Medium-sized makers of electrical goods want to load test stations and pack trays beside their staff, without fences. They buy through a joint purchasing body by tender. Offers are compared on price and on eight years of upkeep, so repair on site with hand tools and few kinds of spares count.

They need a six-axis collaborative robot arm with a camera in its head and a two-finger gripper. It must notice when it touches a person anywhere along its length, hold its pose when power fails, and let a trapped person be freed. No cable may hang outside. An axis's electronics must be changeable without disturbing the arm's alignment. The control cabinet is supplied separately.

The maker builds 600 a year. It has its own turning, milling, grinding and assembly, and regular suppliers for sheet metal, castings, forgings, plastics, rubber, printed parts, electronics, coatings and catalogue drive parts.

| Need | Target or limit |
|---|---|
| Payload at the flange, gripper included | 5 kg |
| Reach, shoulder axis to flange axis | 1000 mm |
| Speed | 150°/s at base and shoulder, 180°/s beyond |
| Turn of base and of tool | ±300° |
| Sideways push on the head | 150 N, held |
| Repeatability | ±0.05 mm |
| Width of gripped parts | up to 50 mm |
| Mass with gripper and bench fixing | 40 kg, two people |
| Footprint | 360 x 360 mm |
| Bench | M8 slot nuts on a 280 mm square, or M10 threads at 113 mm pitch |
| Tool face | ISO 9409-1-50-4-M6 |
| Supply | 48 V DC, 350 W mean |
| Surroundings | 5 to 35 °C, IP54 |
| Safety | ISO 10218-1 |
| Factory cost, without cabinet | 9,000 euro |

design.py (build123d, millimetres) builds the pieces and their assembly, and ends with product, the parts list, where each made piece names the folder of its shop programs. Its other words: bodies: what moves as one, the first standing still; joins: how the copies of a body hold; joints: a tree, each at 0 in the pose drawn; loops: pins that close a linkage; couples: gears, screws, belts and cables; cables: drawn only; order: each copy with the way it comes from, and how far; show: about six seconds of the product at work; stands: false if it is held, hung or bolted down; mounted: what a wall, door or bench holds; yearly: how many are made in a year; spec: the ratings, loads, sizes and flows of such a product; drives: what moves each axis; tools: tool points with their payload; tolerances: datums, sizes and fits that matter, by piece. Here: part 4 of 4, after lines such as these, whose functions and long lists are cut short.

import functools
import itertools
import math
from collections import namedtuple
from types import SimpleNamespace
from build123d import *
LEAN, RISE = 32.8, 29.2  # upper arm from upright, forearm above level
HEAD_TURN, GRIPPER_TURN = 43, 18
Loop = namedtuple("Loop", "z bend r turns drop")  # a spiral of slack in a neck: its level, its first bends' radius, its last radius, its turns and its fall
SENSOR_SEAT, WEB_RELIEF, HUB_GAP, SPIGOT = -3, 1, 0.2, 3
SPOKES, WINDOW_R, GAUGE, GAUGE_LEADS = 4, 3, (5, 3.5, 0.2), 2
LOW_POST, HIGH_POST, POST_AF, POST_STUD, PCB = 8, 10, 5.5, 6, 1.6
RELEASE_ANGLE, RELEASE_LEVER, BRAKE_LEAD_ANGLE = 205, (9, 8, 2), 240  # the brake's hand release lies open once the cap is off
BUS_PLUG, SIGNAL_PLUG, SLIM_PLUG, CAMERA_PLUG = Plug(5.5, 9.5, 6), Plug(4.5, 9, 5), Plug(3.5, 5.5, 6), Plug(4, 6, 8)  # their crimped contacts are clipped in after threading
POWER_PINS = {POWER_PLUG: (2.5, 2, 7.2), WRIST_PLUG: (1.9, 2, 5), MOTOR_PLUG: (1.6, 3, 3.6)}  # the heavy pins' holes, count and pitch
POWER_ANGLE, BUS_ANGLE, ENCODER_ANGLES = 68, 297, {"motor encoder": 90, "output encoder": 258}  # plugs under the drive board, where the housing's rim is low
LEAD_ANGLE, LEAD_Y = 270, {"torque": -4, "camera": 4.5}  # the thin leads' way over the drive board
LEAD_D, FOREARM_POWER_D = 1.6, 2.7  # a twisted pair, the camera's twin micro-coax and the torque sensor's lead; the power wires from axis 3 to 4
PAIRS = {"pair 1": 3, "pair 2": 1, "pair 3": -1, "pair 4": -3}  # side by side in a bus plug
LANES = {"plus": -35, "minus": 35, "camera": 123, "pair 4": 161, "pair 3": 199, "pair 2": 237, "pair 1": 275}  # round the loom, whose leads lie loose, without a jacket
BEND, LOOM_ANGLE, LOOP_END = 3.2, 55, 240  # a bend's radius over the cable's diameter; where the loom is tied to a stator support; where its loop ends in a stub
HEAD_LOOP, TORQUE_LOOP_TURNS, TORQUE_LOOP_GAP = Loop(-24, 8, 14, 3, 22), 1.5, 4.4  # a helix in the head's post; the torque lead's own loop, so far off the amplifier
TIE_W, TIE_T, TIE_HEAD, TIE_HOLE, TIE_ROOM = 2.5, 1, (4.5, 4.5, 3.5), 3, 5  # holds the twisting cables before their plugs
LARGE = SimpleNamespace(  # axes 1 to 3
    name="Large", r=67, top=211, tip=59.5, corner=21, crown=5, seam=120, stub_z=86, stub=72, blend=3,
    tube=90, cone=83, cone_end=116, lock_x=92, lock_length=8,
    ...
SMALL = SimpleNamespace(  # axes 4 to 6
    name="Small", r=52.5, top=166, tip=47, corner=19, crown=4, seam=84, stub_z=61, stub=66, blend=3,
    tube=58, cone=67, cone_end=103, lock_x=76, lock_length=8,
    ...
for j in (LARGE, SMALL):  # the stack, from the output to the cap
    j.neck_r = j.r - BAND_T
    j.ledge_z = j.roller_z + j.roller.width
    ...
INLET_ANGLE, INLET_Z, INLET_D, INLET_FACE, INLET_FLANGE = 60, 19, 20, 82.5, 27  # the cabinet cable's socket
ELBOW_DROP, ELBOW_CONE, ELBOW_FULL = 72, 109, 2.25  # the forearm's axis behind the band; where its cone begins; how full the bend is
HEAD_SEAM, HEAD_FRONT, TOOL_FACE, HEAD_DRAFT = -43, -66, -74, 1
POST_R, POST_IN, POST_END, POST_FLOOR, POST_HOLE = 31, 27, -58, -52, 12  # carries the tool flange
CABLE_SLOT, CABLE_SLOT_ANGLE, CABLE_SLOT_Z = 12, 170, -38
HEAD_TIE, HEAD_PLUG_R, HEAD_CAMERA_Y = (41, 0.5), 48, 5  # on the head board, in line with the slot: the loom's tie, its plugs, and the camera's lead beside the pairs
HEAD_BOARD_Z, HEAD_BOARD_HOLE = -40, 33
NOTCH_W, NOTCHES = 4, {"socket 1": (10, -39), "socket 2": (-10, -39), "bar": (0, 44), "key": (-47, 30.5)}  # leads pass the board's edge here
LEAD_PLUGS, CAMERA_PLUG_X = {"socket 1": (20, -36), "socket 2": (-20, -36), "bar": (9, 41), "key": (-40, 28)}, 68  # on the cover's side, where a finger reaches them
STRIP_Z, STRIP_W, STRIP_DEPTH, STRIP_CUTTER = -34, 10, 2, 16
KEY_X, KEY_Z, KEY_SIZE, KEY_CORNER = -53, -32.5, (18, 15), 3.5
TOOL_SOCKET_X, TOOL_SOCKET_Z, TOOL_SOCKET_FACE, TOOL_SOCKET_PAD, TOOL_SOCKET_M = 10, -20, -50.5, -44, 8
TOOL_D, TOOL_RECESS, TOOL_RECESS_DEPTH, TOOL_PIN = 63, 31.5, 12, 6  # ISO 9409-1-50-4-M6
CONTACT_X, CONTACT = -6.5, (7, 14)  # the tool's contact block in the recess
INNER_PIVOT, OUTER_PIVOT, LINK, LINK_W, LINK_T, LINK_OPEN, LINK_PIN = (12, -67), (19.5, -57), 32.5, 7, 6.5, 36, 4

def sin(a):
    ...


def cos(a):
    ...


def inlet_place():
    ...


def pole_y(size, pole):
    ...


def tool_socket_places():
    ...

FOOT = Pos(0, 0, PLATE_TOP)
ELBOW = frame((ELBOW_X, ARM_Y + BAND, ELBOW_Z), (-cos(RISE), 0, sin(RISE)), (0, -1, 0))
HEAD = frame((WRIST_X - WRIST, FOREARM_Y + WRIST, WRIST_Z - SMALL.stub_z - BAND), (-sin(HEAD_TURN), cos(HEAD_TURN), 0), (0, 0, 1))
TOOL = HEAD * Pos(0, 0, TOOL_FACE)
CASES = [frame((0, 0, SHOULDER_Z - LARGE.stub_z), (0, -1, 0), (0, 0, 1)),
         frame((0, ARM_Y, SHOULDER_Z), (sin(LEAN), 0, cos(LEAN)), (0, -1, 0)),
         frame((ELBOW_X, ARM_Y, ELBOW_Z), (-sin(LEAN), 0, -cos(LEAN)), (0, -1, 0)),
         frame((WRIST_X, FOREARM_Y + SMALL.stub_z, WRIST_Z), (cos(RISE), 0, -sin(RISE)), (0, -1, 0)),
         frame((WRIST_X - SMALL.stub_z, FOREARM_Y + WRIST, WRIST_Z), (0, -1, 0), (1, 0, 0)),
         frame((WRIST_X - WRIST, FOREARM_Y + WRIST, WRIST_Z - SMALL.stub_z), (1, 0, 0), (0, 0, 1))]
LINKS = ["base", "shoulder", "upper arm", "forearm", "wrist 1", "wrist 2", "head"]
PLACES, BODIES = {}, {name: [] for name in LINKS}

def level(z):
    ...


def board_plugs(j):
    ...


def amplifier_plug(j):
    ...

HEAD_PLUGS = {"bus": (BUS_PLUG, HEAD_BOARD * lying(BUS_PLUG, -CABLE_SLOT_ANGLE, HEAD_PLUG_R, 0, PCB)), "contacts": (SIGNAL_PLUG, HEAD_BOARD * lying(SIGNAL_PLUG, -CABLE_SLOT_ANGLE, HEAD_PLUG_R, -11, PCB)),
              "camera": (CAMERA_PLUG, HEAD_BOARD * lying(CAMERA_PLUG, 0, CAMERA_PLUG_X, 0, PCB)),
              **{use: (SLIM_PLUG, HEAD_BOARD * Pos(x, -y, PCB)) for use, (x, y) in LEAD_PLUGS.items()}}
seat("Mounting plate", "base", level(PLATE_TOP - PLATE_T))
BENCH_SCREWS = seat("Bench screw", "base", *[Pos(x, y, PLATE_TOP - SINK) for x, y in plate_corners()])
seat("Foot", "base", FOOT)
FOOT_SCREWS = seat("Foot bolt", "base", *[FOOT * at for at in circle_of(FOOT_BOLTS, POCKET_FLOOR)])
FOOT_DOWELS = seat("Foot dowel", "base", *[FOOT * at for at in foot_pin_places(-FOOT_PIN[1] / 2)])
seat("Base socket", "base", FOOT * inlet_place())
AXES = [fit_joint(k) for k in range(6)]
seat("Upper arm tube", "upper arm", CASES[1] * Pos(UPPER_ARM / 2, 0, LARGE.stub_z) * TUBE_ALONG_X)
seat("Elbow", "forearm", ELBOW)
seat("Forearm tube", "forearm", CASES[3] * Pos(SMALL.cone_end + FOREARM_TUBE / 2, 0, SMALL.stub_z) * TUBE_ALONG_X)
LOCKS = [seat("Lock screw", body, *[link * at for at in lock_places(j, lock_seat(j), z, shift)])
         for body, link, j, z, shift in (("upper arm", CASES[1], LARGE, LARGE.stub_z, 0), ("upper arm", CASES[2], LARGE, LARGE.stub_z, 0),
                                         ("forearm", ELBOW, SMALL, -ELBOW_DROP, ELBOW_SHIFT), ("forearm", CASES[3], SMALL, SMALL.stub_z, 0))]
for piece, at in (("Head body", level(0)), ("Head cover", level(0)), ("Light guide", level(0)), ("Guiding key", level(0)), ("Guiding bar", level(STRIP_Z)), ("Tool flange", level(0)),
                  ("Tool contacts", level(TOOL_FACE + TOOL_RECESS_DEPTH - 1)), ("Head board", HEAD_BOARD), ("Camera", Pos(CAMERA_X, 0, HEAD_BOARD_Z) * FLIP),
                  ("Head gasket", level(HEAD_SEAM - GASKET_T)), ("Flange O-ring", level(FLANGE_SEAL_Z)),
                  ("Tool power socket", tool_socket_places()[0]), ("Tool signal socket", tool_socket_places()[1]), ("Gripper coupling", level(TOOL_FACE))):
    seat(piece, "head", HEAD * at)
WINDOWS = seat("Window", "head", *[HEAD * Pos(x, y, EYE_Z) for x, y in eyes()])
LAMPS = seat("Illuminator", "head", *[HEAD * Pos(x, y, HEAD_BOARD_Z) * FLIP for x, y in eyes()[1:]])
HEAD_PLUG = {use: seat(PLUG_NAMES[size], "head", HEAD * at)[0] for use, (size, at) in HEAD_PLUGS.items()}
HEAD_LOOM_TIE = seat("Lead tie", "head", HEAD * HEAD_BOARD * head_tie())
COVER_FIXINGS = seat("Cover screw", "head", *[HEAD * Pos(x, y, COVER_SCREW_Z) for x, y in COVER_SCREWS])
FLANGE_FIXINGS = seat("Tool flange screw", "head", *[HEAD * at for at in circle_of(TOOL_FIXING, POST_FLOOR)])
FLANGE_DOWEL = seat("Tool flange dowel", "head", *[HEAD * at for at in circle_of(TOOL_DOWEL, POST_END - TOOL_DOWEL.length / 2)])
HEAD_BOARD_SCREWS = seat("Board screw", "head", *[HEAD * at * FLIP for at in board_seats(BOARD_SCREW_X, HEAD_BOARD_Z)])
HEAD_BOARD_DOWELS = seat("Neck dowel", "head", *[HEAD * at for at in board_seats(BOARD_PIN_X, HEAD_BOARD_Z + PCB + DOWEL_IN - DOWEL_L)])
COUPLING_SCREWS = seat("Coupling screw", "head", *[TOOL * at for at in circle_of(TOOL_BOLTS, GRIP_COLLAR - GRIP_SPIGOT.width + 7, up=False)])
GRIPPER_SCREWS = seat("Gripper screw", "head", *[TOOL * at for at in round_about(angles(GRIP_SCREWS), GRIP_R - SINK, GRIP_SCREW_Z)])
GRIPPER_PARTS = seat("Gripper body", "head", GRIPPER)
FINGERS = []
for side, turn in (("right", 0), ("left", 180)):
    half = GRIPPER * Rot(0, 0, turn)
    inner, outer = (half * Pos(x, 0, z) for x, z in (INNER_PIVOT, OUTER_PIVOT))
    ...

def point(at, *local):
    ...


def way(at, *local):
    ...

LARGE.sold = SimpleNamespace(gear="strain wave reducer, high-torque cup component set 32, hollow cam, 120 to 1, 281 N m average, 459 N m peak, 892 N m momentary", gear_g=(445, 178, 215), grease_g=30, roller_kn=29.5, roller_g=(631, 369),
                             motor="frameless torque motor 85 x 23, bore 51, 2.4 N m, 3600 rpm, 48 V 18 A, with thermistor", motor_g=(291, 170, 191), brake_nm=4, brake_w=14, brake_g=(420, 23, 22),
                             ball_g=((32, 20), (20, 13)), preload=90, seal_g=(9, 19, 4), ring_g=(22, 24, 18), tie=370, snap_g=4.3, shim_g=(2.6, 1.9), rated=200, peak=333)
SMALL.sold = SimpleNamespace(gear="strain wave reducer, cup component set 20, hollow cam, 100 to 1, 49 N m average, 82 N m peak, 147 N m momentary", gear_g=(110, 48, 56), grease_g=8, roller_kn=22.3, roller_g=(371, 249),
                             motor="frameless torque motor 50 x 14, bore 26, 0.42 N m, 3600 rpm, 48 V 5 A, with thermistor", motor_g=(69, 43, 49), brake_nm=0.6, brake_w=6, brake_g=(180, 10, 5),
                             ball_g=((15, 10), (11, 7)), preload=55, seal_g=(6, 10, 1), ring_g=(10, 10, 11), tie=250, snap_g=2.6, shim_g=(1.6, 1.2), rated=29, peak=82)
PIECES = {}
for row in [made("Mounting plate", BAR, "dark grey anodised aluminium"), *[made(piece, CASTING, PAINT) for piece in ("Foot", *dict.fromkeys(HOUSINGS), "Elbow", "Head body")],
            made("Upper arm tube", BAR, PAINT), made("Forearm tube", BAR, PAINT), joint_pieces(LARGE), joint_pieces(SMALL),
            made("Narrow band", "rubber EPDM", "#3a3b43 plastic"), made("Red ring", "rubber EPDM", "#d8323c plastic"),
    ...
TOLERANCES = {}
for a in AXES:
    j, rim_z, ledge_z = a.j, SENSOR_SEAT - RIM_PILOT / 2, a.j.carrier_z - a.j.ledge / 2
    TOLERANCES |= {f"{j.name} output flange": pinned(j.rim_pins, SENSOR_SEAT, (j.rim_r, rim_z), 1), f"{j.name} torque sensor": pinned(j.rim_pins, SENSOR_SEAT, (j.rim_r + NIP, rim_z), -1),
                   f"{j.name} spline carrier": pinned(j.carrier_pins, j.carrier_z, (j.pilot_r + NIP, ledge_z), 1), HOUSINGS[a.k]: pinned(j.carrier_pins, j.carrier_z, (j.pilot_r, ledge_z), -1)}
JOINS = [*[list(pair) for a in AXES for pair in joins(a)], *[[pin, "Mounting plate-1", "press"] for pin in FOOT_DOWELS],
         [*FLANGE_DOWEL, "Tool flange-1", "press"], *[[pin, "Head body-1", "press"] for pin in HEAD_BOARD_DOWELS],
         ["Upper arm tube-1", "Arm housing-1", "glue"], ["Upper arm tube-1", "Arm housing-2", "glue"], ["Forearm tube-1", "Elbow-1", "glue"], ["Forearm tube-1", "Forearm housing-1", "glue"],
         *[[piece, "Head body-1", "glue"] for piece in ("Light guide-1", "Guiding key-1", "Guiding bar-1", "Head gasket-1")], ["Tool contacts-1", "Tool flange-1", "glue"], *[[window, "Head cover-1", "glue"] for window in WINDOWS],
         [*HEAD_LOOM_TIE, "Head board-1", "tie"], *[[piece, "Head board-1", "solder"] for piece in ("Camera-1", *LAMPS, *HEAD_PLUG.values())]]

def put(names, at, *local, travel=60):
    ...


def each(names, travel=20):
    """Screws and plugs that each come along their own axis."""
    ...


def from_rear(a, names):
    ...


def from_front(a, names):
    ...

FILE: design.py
def joint_groups(a):
    """What is built aside. The bearings are pressed on the bare rotor shaft, and a thin sleeve guides the magnets through the stator. The nut gets thread sealant, which also locks it."""
    n, rear, front = a.k + 1, functools.partial(from_rear, a), functools.partial(from_front, a)
    on_top = [a.plugs[use] for use in ("power through", "bus through", "camera through", "torque")]
    return [{"group": f"rotor {n}", "steps": [{"put": a.shaft}, front(a.front), front(a.snap_ring), front(a.inner_seal), rear(a.rotor), rear(a.rear)]},
            {"group": f"nut {n}", "steps": [{"put": a.nut}, front(a.shaft_seal)]},
            {"group": f"motor {n}", "steps": [{"put": a.support}, rear(a.stator), front([f"@rotor {n}"]), front([f"@nut {n}"]), rear(a.grommet), rear(a.spring), rear(a.rear_flange), *each(a.plug_screws),
                                              front(a.cam), front(a.spline_o_rings[1:])]},
            {"group": f"amplifier {n}", "steps": [{"put": a.amplifier}, front(a.amplifier_plug), {"put": a.loom_grommet, "in_place": "opened"}]},
            {"group": f"sensor {n}", "steps": [{"put": a.sensor}, front(a.hollow), rear(a.liner), front(a.gauges), {"put": a.o_ring, "in_place": "opened"}, front(a.spacers), front([f"@amplifier {n}"]),
                                               front(a.amplifier_screws)]},
            {"group": f"cap {n}", "steps": [{"put": a.cap}, front(a.tabs)]},
            {"group": f"carrier {n}", "steps": [{"put": a.carrier}, front(a.carrier_pins), front(a.nose_o_ring), rear(a.spline_o_rings[:1])]},
            {"group": f"output {n}", "steps": [{"put": a.flange}, front(a.dowel + a.rim_pins)]},
            {"group": f"board {n}", "steps": [{"put": a.board}, rear(on_top), front([one for one in a.plugs.values() if one not in on_top]), front(a.guide)]}]


def build_in(a):
    """The drive goes into its housing from both ends, and comes out again the same way. The gear is packed with its grease before the motor closes it.
    Before each encoder ring goes on, a depth gauge finds how far its shoulder lies from the reader's seat or heads, and its shim is peeled to suit."""
    n, rear, front = a.k + 1, functools.partial(from_rear, a), functools.partial(from_front, a)
    return [rear([f"@carrier {n}"]), front(a.roller), front(a.outer_screws), front(a.output_seal), front([f"@output {n}"]), front(a.inner_screws), front([f"@sensor {n}"]), front(a.rim_screws),
            rear(a.flexspline), rear(a.cup_screws), rear(a.spline), rear([f"@motor {n}"]), rear(a.spline_screws), rear(a.brake), rear(a.brake_screws),
            rear(a.low_posts), rear(a.motor_shim), rear(a.motor_ring), *each(a.motor_ring_screw), rear(a.reader), rear(a.high_posts), rear(a.output_shim), rear(a.output_ring), *each(a.output_ring_screw),
            *[rear([piece]) for piece in a.cooling + a.pad_stops], rear([f"@board {n}"]), rear(a.board_screws), *[{"put": [putty], "in_place": "poured"} for putty in a.putty]]


def tied(ties):
    return [{"put": [tie], "in_place": "tied"} for tie in ties]


def bonded_link(first, tube, second, along, locks):
    """Bare castings are bonded to their tube in a jig that holds their axes parallel; the screws in the tube's reamed holes pin them."""
    return [{"put": first}, put([tube], along, 1, 0, 0), *each(locks[0], 30), put(second, along, 1, 0, 0), *each(locks[1], 30)]


def close_neck(a):
    """First the neck's loom is laid in its loop, and its free end is drawn through the hollow shaft. Both ends are plugged and tied once the neck is shut, before the caps go on."""
    # Bands and O-rings are closed rings that are stretched into place; a band waits on the barrel until the screws are in
    return [*each(a.neck_screws), *[{"put": [ring], "in_place": "opened"} for ring in a.bands]]


ORDER = [*[group for a in AXES for group in joint_groups(a)],
         *[{"group": f"joint {a.k + 1}", "steps": [{"put": a.housing}, *build_in(a)]} for a in (AXES[0], *AXES[4:])],
         {"group": "upper arm", "steps": [*bonded_link(AXES[1].housing, "Upper arm tube-1", AXES[2].housing, CASES[1], LOCKS[:2]), *build_in(AXES[1]), *build_in(AXES[2])]},
         {"group": "forearm", "steps": [*bonded_link(["Elbow-1"], "Forearm tube-1", AXES[3].housing, ELBOW, LOCKS[2:]), *build_in(AXES[3])]},
         {"group": "foot", "steps": [{"put": ["Foot-1"]}, *each(["Base socket-1"])]},
         {"group": "tool flange", "steps": [{"put": ["Tool flange-1"]}, put(["Tool contacts-1", *FLANGE_DOWEL], HEAD), {"put": ["Flange O-ring-1"], "in_place": "opened"}]},
         {"group": "head board", "steps": [{"put": ["Head board-1"]}, put(["Camera-1", *LAMPS, *HEAD_PLUG.values()], HEAD, 0, 0, -1)]},
         {"group": "head cover", "steps": [{"put": ["Head cover-1"]}, put(WINDOWS, HEAD)]},
         {"group": "head", "steps": [{"put": ["Head body-1"]}, put(HEAD_BOARD_DOWELS, HEAD, 0, 0, -1), put(["@tool flange"], HEAD, 0, 0, -1), put(FLANGE_FIXINGS, HEAD, travel=100), put(["Light guide-1"], HEAD, -1, 0, 0),
                                     put(["Guiding key-1", "Guiding bar-1"], HEAD, 0, 1, 0), *each(["Tool power socket-1", "Tool signal socket-1"]),
                                     put(["@head board"], HEAD, 0, 0, -1), put(HEAD_BOARD_SCREWS, HEAD, 0, 0, -1), *tied(HEAD_LOOM_TIE), put(["Head gasket-1"], HEAD, 0, 0, -1),
                                     put(["@head cover"], HEAD, 0, 0, -1), put(COVER_FIXINGS, HEAD)]},
         {"put": ["Mounting plate-1"]}, put(BENCH_SCREWS, FOOT), put(FOOT_DOWELS, FOOT), put(["@foot"], FOOT), put(FOOT_SCREWS, FOOT, travel=100),  # the foot's face is bedded in silicone sealant
         put(["@joint 1"], CASES[0]), *close_neck(AXES[0]), put(["@upper arm"], CASES[1]), *close_neck(AXES[1]), put(["@forearm"], CASES[2], 0, 0, -1), *close_neck(AXES[2]),
         put(["@joint 5"], CASES[3], 0, 0, -1), *close_neck(AXES[3]), put(["@joint 6"], CASES[4], 0, 0, -1), *close_neck(AXES[4]), put(["@head"], HEAD, 0, 0, -1), *close_neck(AXES[5]),
         *[step for a in AXES for step in (*tied(a.loom_tie + a.ties), from_rear(a, a.gasket), from_rear(a, [f"@cap {a.k + 1}"]), *each(a.cap_screws))],
         put(["Gripper coupling-1"], TOOL, 0, 0, -1), put(COUPLING_SCREWS, TOOL, 0, 0, -1), put(GRIPPER_PARTS, TOOL, 0, 0, -1), *each(GRIPPER_SCREWS)]

# The output encoders count whole turns and keep the count without power. The controller also keeps the links clear of each other:
#   with axis 5 between -70 and -100, the head's wings pass the forearm's housing only side on
#   it is set to stop axis 2 at 90 from upright, which leaves room for an arm between elbow and bench
# Below is each joint's own travel, without the controller's limits
TRAVEL = [(0, 360, 150), (-LEAN, 360, 150), (90 + LEAN - RISE, 160, 180), (RISE, 360, 180), (0, 360, 180), (HEAD_TURN, 360, 180)]
JOINTS, COUPLES, DRIVES = [], [], []
for a, (now, travel, speed) in zip(AXES, TRAVEL):
    pivot = {"type": "hinge", "at": point(a.case), "axis": way(a.case)}
    JOINTS += [{"name": a.name, "on": LINKS[a.k], "moves": LINKS[a.k + 1], "range": [round(-travel - now, 1), round(travel - now, 1)], **pivot}, {"name": a.rotor_body, "on": a.case_body, "moves": a.rotor_body, **pivot}]
    COUPLES.append({"follows": a.rotor_body, "drive": a.name, "ratio": a.j.ratio if a.k < 2 else -a.j.ratio, "between": [a.cam[0], a.flexspline[0]], "unit": True})
    DRIVES.append({"joint": a.name, "by": [a.stator[0], a.rotor[0]], "rated": a.j.sold.rated, "peak": a.j.sold.peak, "speed": speed, "brake": True})
for f in FINGERS:
    pin = {"type": "hinge", "axis": way(f.inner, 0, 1, 0)}
    JOINTS += [{"name": "grip" if f.side == "right" else "left grip", "on": "head", "moves": f"{f.side} inner link", "at": point(f.inner), **pin, **({"range": [-24, LINK_OPEN]} if f.side == "right" else {})},
               {"name": f"{f.side} outer link", "on": "head", "moves": f"{f.side} outer link", "at": point(f.outer), **pin},
               {"name": f"{f.side} finger", "on": f"{f.side} inner link", "moves": f"{f.side} finger", "at": point(f.knuckle), **pin}]
COUPLES.append({"follows": "left grip", "drive": "grip", "ratio": 1, "between": ["Inner link-2", "Inner link-1"], "unit": True})
DRIVES.append({"joint": "grip", "by": ["Gripper body-1", "Inner link-1"], "rated": 4, "peak": 6, "speed": 90})


def stop(body, at, where, heading):
    return [body, point(at, *where), way(at, *Vector(*heading).normalized())]


def mouth(body, at, size, leaving=True, y=0):
    """Where a cable meets a plug."""
    return stop(body, at, (0, y, size[2]), (0, 0, 1 if leaving else -1))


def backward(route):
    return [[body, where, [-v for v in heading]] for body, where, heading in route[::-1]]


def loom(route, first, last=None):
    """Gives each stop of a loom's centre line the direction in which its power wires lie; the twist from the first to the last is spread over the length."""
    headings, across = [Vector(heading) for *_, heading in route], [Vector(first)]
    for old, new in zip(headings, headings[1:]):
        across.append(across[-1] - (old + new) * across[-1].dot(new) / (1 + old.dot(new)))
    lengths = [0, *itertools.accumulate(math.dist(a[1], b[1]) for a, b in zip(route, route[1:]))]
    twist = math.degrees(math.atan2(across[-1].cross(Vector(last)).dot(headings[-1]), across[-1].dot(Vector(last)))) if last else 0
    return [(body, Location(Plane(where, x_dir=x, z_dir=heading)) * Rot(0, 0, twist * length / lengths[-1])) for (body, where, heading), x, length in zip(route, across, lengths)]


def strand(stations, r, lane):
    """One lead of a loom."""
    return [stop(body, at * Rot(0, 0, -lane), (r, 0, 0), (0, 0, 1)) for body, at in stations]


def slack_loop(a, loop, end):
    """Out of the hollow shaft, round two bends and along a spiral that ends at that angle. It winds up or opens as the joint turns."""
    first, sweep, steps = loop.bend * (1 + math.sqrt(2)), 2 * math.pi * loop.turns, round(6 * loop.turns)
    at = a.out * Rot(0, 0, end - 360 * loop.turns - 45) * level(loop.z)
    route = [stop(a.out_body, at, (0, 0, loop.bend), (0, 0, -1)), *[stop(a.out_body, at * Pos(loop.bend, loop.bend) * Rot(0, 0, turn), (0, -loop.bend, 0), (1, 0, 0)) for turn in (0, 70)]]
    for share in (k / steps for k in range(steps + 1)):
        r = first + (loop.r - first) * share
        route.append(stop(a.out_body, at * Rot(0, 0, 45 + 360 * loop.turns * share), (r, 0, -loop.drop * share), ((loop.r - first) / sweep, r, -loop.drop / sweep)))
    return route


def over_board(j, lead):
    """Where a lead lies on the drive board, behind its tie: the tie's direction, the lead's place across it and its height."""
    if lead in LEAD_Y:
        return LEAD_ANGLE, LEAD_Y[lead], j.board_z + PCB + SIGNAL_PLUG.thick / 2
    size, y = (BUS_PLUG, j.bus_y + PAIRS[lead]) if lead in PAIRS else (j.power_plug, j.power_y + pole_y(j.power_plug, lead))
    return 0, y, j.board_z + PCB + size.thick / 2


def into_shaft(a, lead, d, lane_r=0):
    """From a plug on top of the drive board through the tie and over the cable guide. The torque lead lies in the loom's middle."""
    j, (turn, y, z), bend, lane = a.j, over_board(a.j, lead), BEND * d, 90 + LANES.get(lead, 0)
    at, x0, y0 = a.case * Rot(0, 0, turn), lane_r * cos(lane - turn), lane_r * sin(lane - turn)
    swing = 2 * math.degrees(math.atan2(y - y0, j.top_plug_r - x0 + bend))
    return [*[stop(a.case_body, at, (x, y, z), (-1, 0, 0)) for x in (j.top_plug_r + TIE_ROOM, j.top_plug_r)],
            stop(a.case_body, at * Pos(x0, y0, z) * Rot(0, 0, swing), (bend, 0, 0), (-1, 0, 0)), stop(a.case_body, at, (x0, y0, z - bend), (0, 0, -1))]


def down_shaft(a):
    return [stop(a.case_body, a.case, (0, 0, z), (0, 0, -1)) for z in (a.j.output_ring_z, a.j.stator_z)]


def at_tie(a):
    return stop(a.case_body, a.case * Rot(0, 0, LOOM_ANGLE), (a.j.support_r + a.j.loom_r, 0, a.j.loom_tie_z), (0, 0, 1))


def out_of_tube(a):
    """Past the stator support, and up to the tie on it."""
    j, beside = a.j, a.case * Rot(0, 0, LOOM_ANGLE - 18)
    return [stop(a.case_body, a.case, (j.cone_end + 20, 0, j.stub_z), (-1, 0, 0)), stop(a.case_body, beside, (j.support_r + j.loom_r + 8, 0, j.loom_tie_z - 24), (-0.6, 0.6, 0.5)), at_tie(a)]


def across_tie(a):
    return way(a.case * Rot(0, 0, LOOM_ANGLE), 0, 1, 0)


def up_to_board(a, lead, hand=1):
    """From that tie to a plug under the drive board; the thin leads wind round the brake to its other side."""
    j, tie = a.j, at_tie(a)
    size, at = board_plugs(j)["camera side" if lead == "camera" else "bus side" if lead in PAIRS else "power side"]
    if size in POWER_PINS:
        route, y = [tie, stop(a.case_body, a.case * Rot(0, 0, LOOM_ANGLE + 3), (j.plug_r + 1, 0, j.brake_z), (0.1, 0.15, 1))], pole_y(size, lead)
    else:
        rise, y, shares = j.board_z - j.loom_tie_z, PAIRS.get(lead, 0), {30: 0.28, -5: 0.42, -40: 0.56} | ({-66: 0.64} if lead == "camera" else {})
        route = [tie, *[stop(a.case_body, a.case * Rot(0, 0, turn), (j.plug_r + 1, 0, j.loom_tie_z + share * rise), (0, -1, 0.35)) for turn, share in shares.items()]]
    return [*strand(loom(route, across_tie(a))[1:], j.lane_r, hand * LANES[lead]), mouth(a.case_body, a.case * at, size, False, y)]


def in_head(lead):
    """From the post's slot through the head board's tie; the camera's lead goes on round the post."""
    slot, z = HEAD * Rot(0, 0, CABLE_SLOT_ANGLE), HEAD_BOARD_Z - SIGNAL_PLUG.thick / 2
    y = PAIRS.get(lead, -HEAD_CAMERA_Y)
    route = [stop("head", slot, (x, y, z), (1, 0, 0)) for x in (HEAD_TIE[0], HEAD_TIE[0] + TIE_W)]
    if lead in PAIRS:
        return [*route, mouth("head", HEAD * HEAD_PLUGS["bus"][1], BUS_PLUG, False, y)]
    route.append(stop("head", slot, (HEAD_PLUG_R + 1, y - 6, z - 1), (0, -1, -0.3)))
    route += [stop("head", HEAD * Rot(0, 0, turn), (POST_R + out, 0, z - rise), (0, -1, 0)) for turn, out, rise in ((130, 13, 8), (90, 10, 13), (50, 10, 10))]
    return [*route, mouth("head", HEAD * HEAD_PLUGS["camera"][1], CAMERA_PLUG, False)]

def runs(lead):
    """A lead's seven lengths, each with its diameter: from the base's socket from board to board, and on to the head; the power wires lack the last."""
    power, lane = lead in ("plus", "minus"), LANES[lead]

    def through_joint(a, size, power_d, onward, last, end=()):
        d = power_d if power else LEAD_D
        return d, [*into_shaft(a, lead, d, size.lane_r), *strand(loom(down_shaft(a) + onward, way(a.case, 0, 1, 0), last), size.lane_r, lane), *end]

    def to_stub(a, neighbour):
        return through_joint(a, a.j, a.j.power_d, [*slack_loop(a, a.j.loop, LOOP_END), at_tie(neighbour)], across_tie(neighbour), up_to_board(neighbour, lead))

    base, shoulder, elbow, wrist_1, wrist_2, flange = AXES
    inlet, slot = FOOT * Rot(0, 0, INLET_ANGLE), HEAD * Rot(0, 0, CABLE_SLOT_ANGLE)
    foot = [*slack_loop(base, LARGE.loop, INLET_ANGLE + 120), stop("base", inlet, (-35, 5, INLET_Z + 22), (0.3, -0.7, -0.65)), stop("base", inlet, (20, -8, INLET_Z), (1, 0.15, 0)),
            stop("base", FOOT * inlet_place(), (0, 0, -9), (0, 0, 1))]
    upper_arm = loom(backward(out_of_tube(shoulder)) + out_of_tube(elbow), across_tie(shoulder), across_tie(elbow))
    forearm = [stop("forearm", ELBOW, (0, 0, -10), (0, 0, -1)), stop("forearm", ELBOW, (ELBOW_CONE - 20, 0, -ELBOW_DROP), (1, 0, 0)), *out_of_tube(wrist_1)]
    lengths = [through_joint(base, LARGE, LARGE.power_d, foot, None), to_stub(shoulder, base),
               (LARGE.power_d if power else LEAD_D, [*backward(up_to_board(shoulder, lead, -1)), *strand(upper_arm, LARGE.lane_r, lane), *up_to_board(elbow, lead)]),
               through_joint(elbow, SMALL, FOREARM_POWER_D, forearm, across_tie(wrist_1), up_to_board(wrist_1, lead)), to_stub(wrist_1, wrist_2), to_stub(wrist_2, flange)]
    if power:
        return lengths
    post = [*slack_loop(flange, HEAD_LOOP, CABLE_SLOT_ANGLE - 90), *[stop("head", slot, (x, 0, HEAD_BOARD_Z - 4), (1, 0, 0)) for x in (POST_IN - 2, POST_R + 1)]]
    return [*lengths, through_joint(flange, SMALL, 0, post, way(HEAD, 0, 0, -1), in_head(lead))]


def harness():
    colours = {"plus": "orange", "minus": "black", "camera": "purple"}
    return [{"d": d, "finish": f"{colours.get(lead, 'green')} rubber", "through": route} for lead in LANES for d, route in runs(lead)]


def joint_leads(a):
    j, body, plugs = a.j, a.case_body, board_plugs(a.j)

    def to_plug(use):
        return mouth(body, a.case * plugs[use][1], plugs[use][0], False)

    def outward(turn, z):
        return stop(body, a.case * Rot(0, 0, turn), (j.brake.od / 2, 0, z), (1, 0, 0))

    behind, wall, bend = a.case * Rot(0, 0, 180), j.support_r - 1.5, BEND * j.motor_d
    phases = [*[stop(body, behind, (x, 0, j.lead_z), (1, 0, 0)) for x in (j.stator.bore / 2 + 3, wall)], stop(body, behind, (wall + bend, 0, j.lead_z + bend), (0, 0, 1)), to_plug("motor")]
    coil = [outward(BRAKE_LEAD_ANGLE, j.post_z - 4), stop(body, a.case * Rot(0, 0, BRAKE_LEAD_ANGLE), (j.plug_r, 0, j.post_z + 2), (0, 0, 1)), to_plug("brake")]
    slack = slack_loop(a, Loop(j.amplifier_z - PCB - TORQUE_LOOP_GAP, BEND * LEAD_D, j.amplifier_r - 14, TORQUE_LOOP_TURNS, 0), 156)
    leads = [(j.motor_d, "red", phases), (1.2, "blue", coil), *[(1.2, "grey", [outward(turn, j.reader_z + PCB / 2), to_plug(use)]) for use, turn in ENCODER_ANGLES.items()],
             (LEAD_D, "grey", [*into_shaft(a, "torque", LEAD_D), *slack, mouth(a.out_body, a.out * amplifier_plug(j), SIGNAL_PLUG, False)])]
    for spoke in (a.out * Rot(0, 0, 360 * n / SPOKES) for n in range(SPOKES)):
        leads += [(0.3, "red", [stop(a.out_body, spoke, (j.gauge_r + x, side * (j.spoke / 2 + GAUGE[2]), SENSOR_SEAT - j.sensor_t / 2), (0, side, 0)),
                                stop(a.out_body, spoke, (j.gauge_pad[0] + x, side * j.gauge_pad[1], j.amplifier_z), (0, 0, -1))]) for side in (1, -1) for x in (-GAUGE_LEADS / 2, GAUGE_LEADS / 2)]
    return [{"d": d, "finish": f"{colour} rubber", "through": route} for d, colour, route in leads]


def head_leads():
    def round_edge(use, z, side=0):
        """From that height down through the board's notch, and back to the plug."""
        (x, y), (plug_x, plug_y), low = NOTCHES[use], LEAD_PLUGS[use], HEAD_BOARD_Z - SLIM_PLUG.long
        across = Vector(plug_x - x, plug_y - y)
        return [*[stop("head", HEAD, (x + side, y, at), (0, 0, -1)) for at in (z, low)], stop("head", HEAD, ((x + plug_x) / 2 + side, (y + plug_y) / 2, low - across.length / 2 + side), across.normalized()),
                stop("head", HEAD, (plug_x - side, plug_y, low), (0, 0, 1))]

    slot = HEAD * Rot(0, 0, CABLE_SLOT_ANGLE)
    cords = [[stop("head", HEAD * at, (0, 0, -7), (0, 0, -1)), *round_edge(use, TOOL_SOCKET_Z - 4.5)] for use, at in zip(("socket 1", "socket 2"), tool_socket_places())]
    cords.append([stop("head", HEAD, (CONTACT_X, 0, TOOL_FACE + TOOL_RECESS_DEPTH + 7), (0, 0, 1)), stop("head", slot, (POST_IN - 8, 4.5, -46), (1, 0, 0)),
                  stop("head", slot, (POST_R + 2, 4.5, -46), (1, 0, 0)), mouth("head", HEAD * HEAD_PLUGS["contacts"][1], SIGNAL_PLUG, False)])
    wires = [route for side in (-0.6, 0.6) for route in (
        [*[stop("head", HEAD, (side, y, STRIP_Z), (0, -1, 0)) for y in (SMALL.r - STRIP_DEPTH + 0.5, NOTCHES["bar"][1] + 4)], *round_edge("bar", STRIP_Z - 4, side)],
        [stop("head", HEAD, (NOTCHES["key"][0] + side, NOTCHES["key"][1] + 4, KEY_Z), (0, -1, 0)), *round_edge("key", KEY_Z - 4, side)])]
    return [{"d": d, "finish": "grey rubber", "through": route} for d, routes in ((1.4, cords), (0.8, wires)) for route in routes]


product = {
    "name": "Six-axis collaborative robot arm with camera head",
    "yearly": 600,
    "pieces": PIECES,
    "bodies": BODIES,
    "joins": JOINS,
    "tolerances": TOLERANCES,
    "joints": JOINTS,
    "loops": [{"between": [f"{f.side} outer link", f"{f.side} finger"], "at": point(f.elbow), "axis": way(f.inner, 0, 1, 0)} for f in FINGERS],
    "couples": COUPLES,
    "drives": DRIVES,
    "tools": [{"on": "Tool flange-1", "at": point(TOOL), "payload_kg": 5}],
    # Rails, all from the cabinet through the base socket, whose shell earths the foot.
    # Drive rail, 48 V, 25 A and 50 A for seconds, fused for 32 A: orange and black FEP wires from board to board, 6 mm2 as far as axis 3 and 2.5 mm2, which bear that fuse, to axis 4.
    #   Each wrist board has a 15 A fuse at its inlet, and 1.5 mm2 go on.
    #   The controller shares the 2.4 kW out: an axis has its peak torque below its top speed. The braking resistor hangs on the arm's side of the contactor.
    # Four loose green twisted pairs: the bus; 48 V 2 A for logic, sensors and head, which no stop cuts; 48 V 2 A for the brakes; two torque-off lines of 48 V.
    # The stop button opens both torque-off lines, the brakes' line and the drive rail. On each board, line A switches the gate drivers' 12 V and line B their six inputs.
    #   No motor can feed the brakes' line, and two switches lie in series with each coil, one for each of the board's two controllers.
    #   To free someone, a hold-to-run key on the cabinet gives the brakes' line without the drive rail, for one axis at a time; each brake also has a hand release under its cap.
    #   When the mains fail, the cabinet's battery feeds the logic line, since the boards' controllers switch the brakes, and the brakes' line only while that key is held.
    # 12 V (gate drivers), 5 V (encoders, amplifier) and 3.3 V for each controller are made on each drive board; 24 V and 3.3 V (camera, lamps) on the head board, behind its own fuse.
    # Tool power, 24 V 2 A: three switches in series, one for each torque-off line and one that the controller opens for a tool change or on a short, then a resettable fuse.
    #   The stop cuts it, and the gripper's worm keeps its hold.
    # Motors, 18 A and 5 A rated: three-phase bridge on the joint's drive board; the red lead has the phases and the winding's thermistor, and a second thermistor lies at the bridge.
    #   Each phase's shunt is read by an amplifier of its own. Pull-downs keep the bridge off while its controller is in reset. The bus has a TVS array at each of its plugs.
    # Brakes, 24 V to lift and 12 V to stay open: each drive board pulses its own coil from their line, which has a capacitor there; blue lead.
    # The motor's encoder goes to the first controller; the output's encoder and the torque amplifier go to the second, which watches it. Each has its own serial port and fuse, grey leads.
    #   Eight gauges as two bridges: thin red wires to the amplifier board.
    # Camera: purple twin micro-coax, a pair of 100 ohm, plugged on each drive board and passed on there by two matched tracks. Illuminators, status light: on the head board.
    # Key, bar, tool sockets and the gripper's contacts: the head board's plugs, grey leads. The tool has a serial port of its own, apart from the arm's bus.
    # The power plug on top of the board of axis 6 is a blank.
    # A loom is held only at its ends, by the tie on the drive board and the next link's tie or the base's socket, 0.6 to 0.8 m apart. The loop in the neck takes up
    #   a part of each turn by bending, and the loose leads take the rest as twist. Axis 3 needs none: it has the forearm's length for its 160 degrees.
    "cables": [*harness(), *[lead for a in AXES for lead in joint_leads(a)], *head_leads()],
    "order": ORDER,
    "show": [{"move": {"axis 1": 35, "axis 2": 50, "axis 3": 10, "axis 4": -60, "axis 6": 60, "grip": -20}, "seconds": 1.5}, {"move": {"grip": 24}, "seconds": 0.4}, {"light": True, "seconds": 0.3},
             {"move": {"axis 1": -50, "axis 2": 15, "axis 3": -25, "axis 4": 50, "axis 5": 70, "axis 6": -120}, "seconds": 1.6},
             {"move": {"axis 1": -130, "axis 2": 55, "axis 3": 0, "axis 4": -55, "axis 5": 0}, "seconds": 1.4}, {"move": {"grip": -20}, "seconds": 0.4},
             {"move": {"axis 1": 0, "axis 2": 0, "axis 3": 0, "axis 4": 0, "axis 6": 0, "grip": 0}, "seconds": 1.5}],
    "stands": False,
    "mounted": ["Mounting plate-1", *BENCH_SCREWS],
    "spec": {"grams": 39200, "volts": 48, "watts": 350, "ip": 54, "mates": [["Tool flange-1", "PCD 50"], ["Tool flange-1", "M6"]],
             "loads": [{"on": "Tool flange-1", "newtons": 49, "way": [0, 0, -1]}, {"on": "Head body-1", "newtons": 150, "way": [0, 1, 0]}]},  # the payload, and a hand's push
}
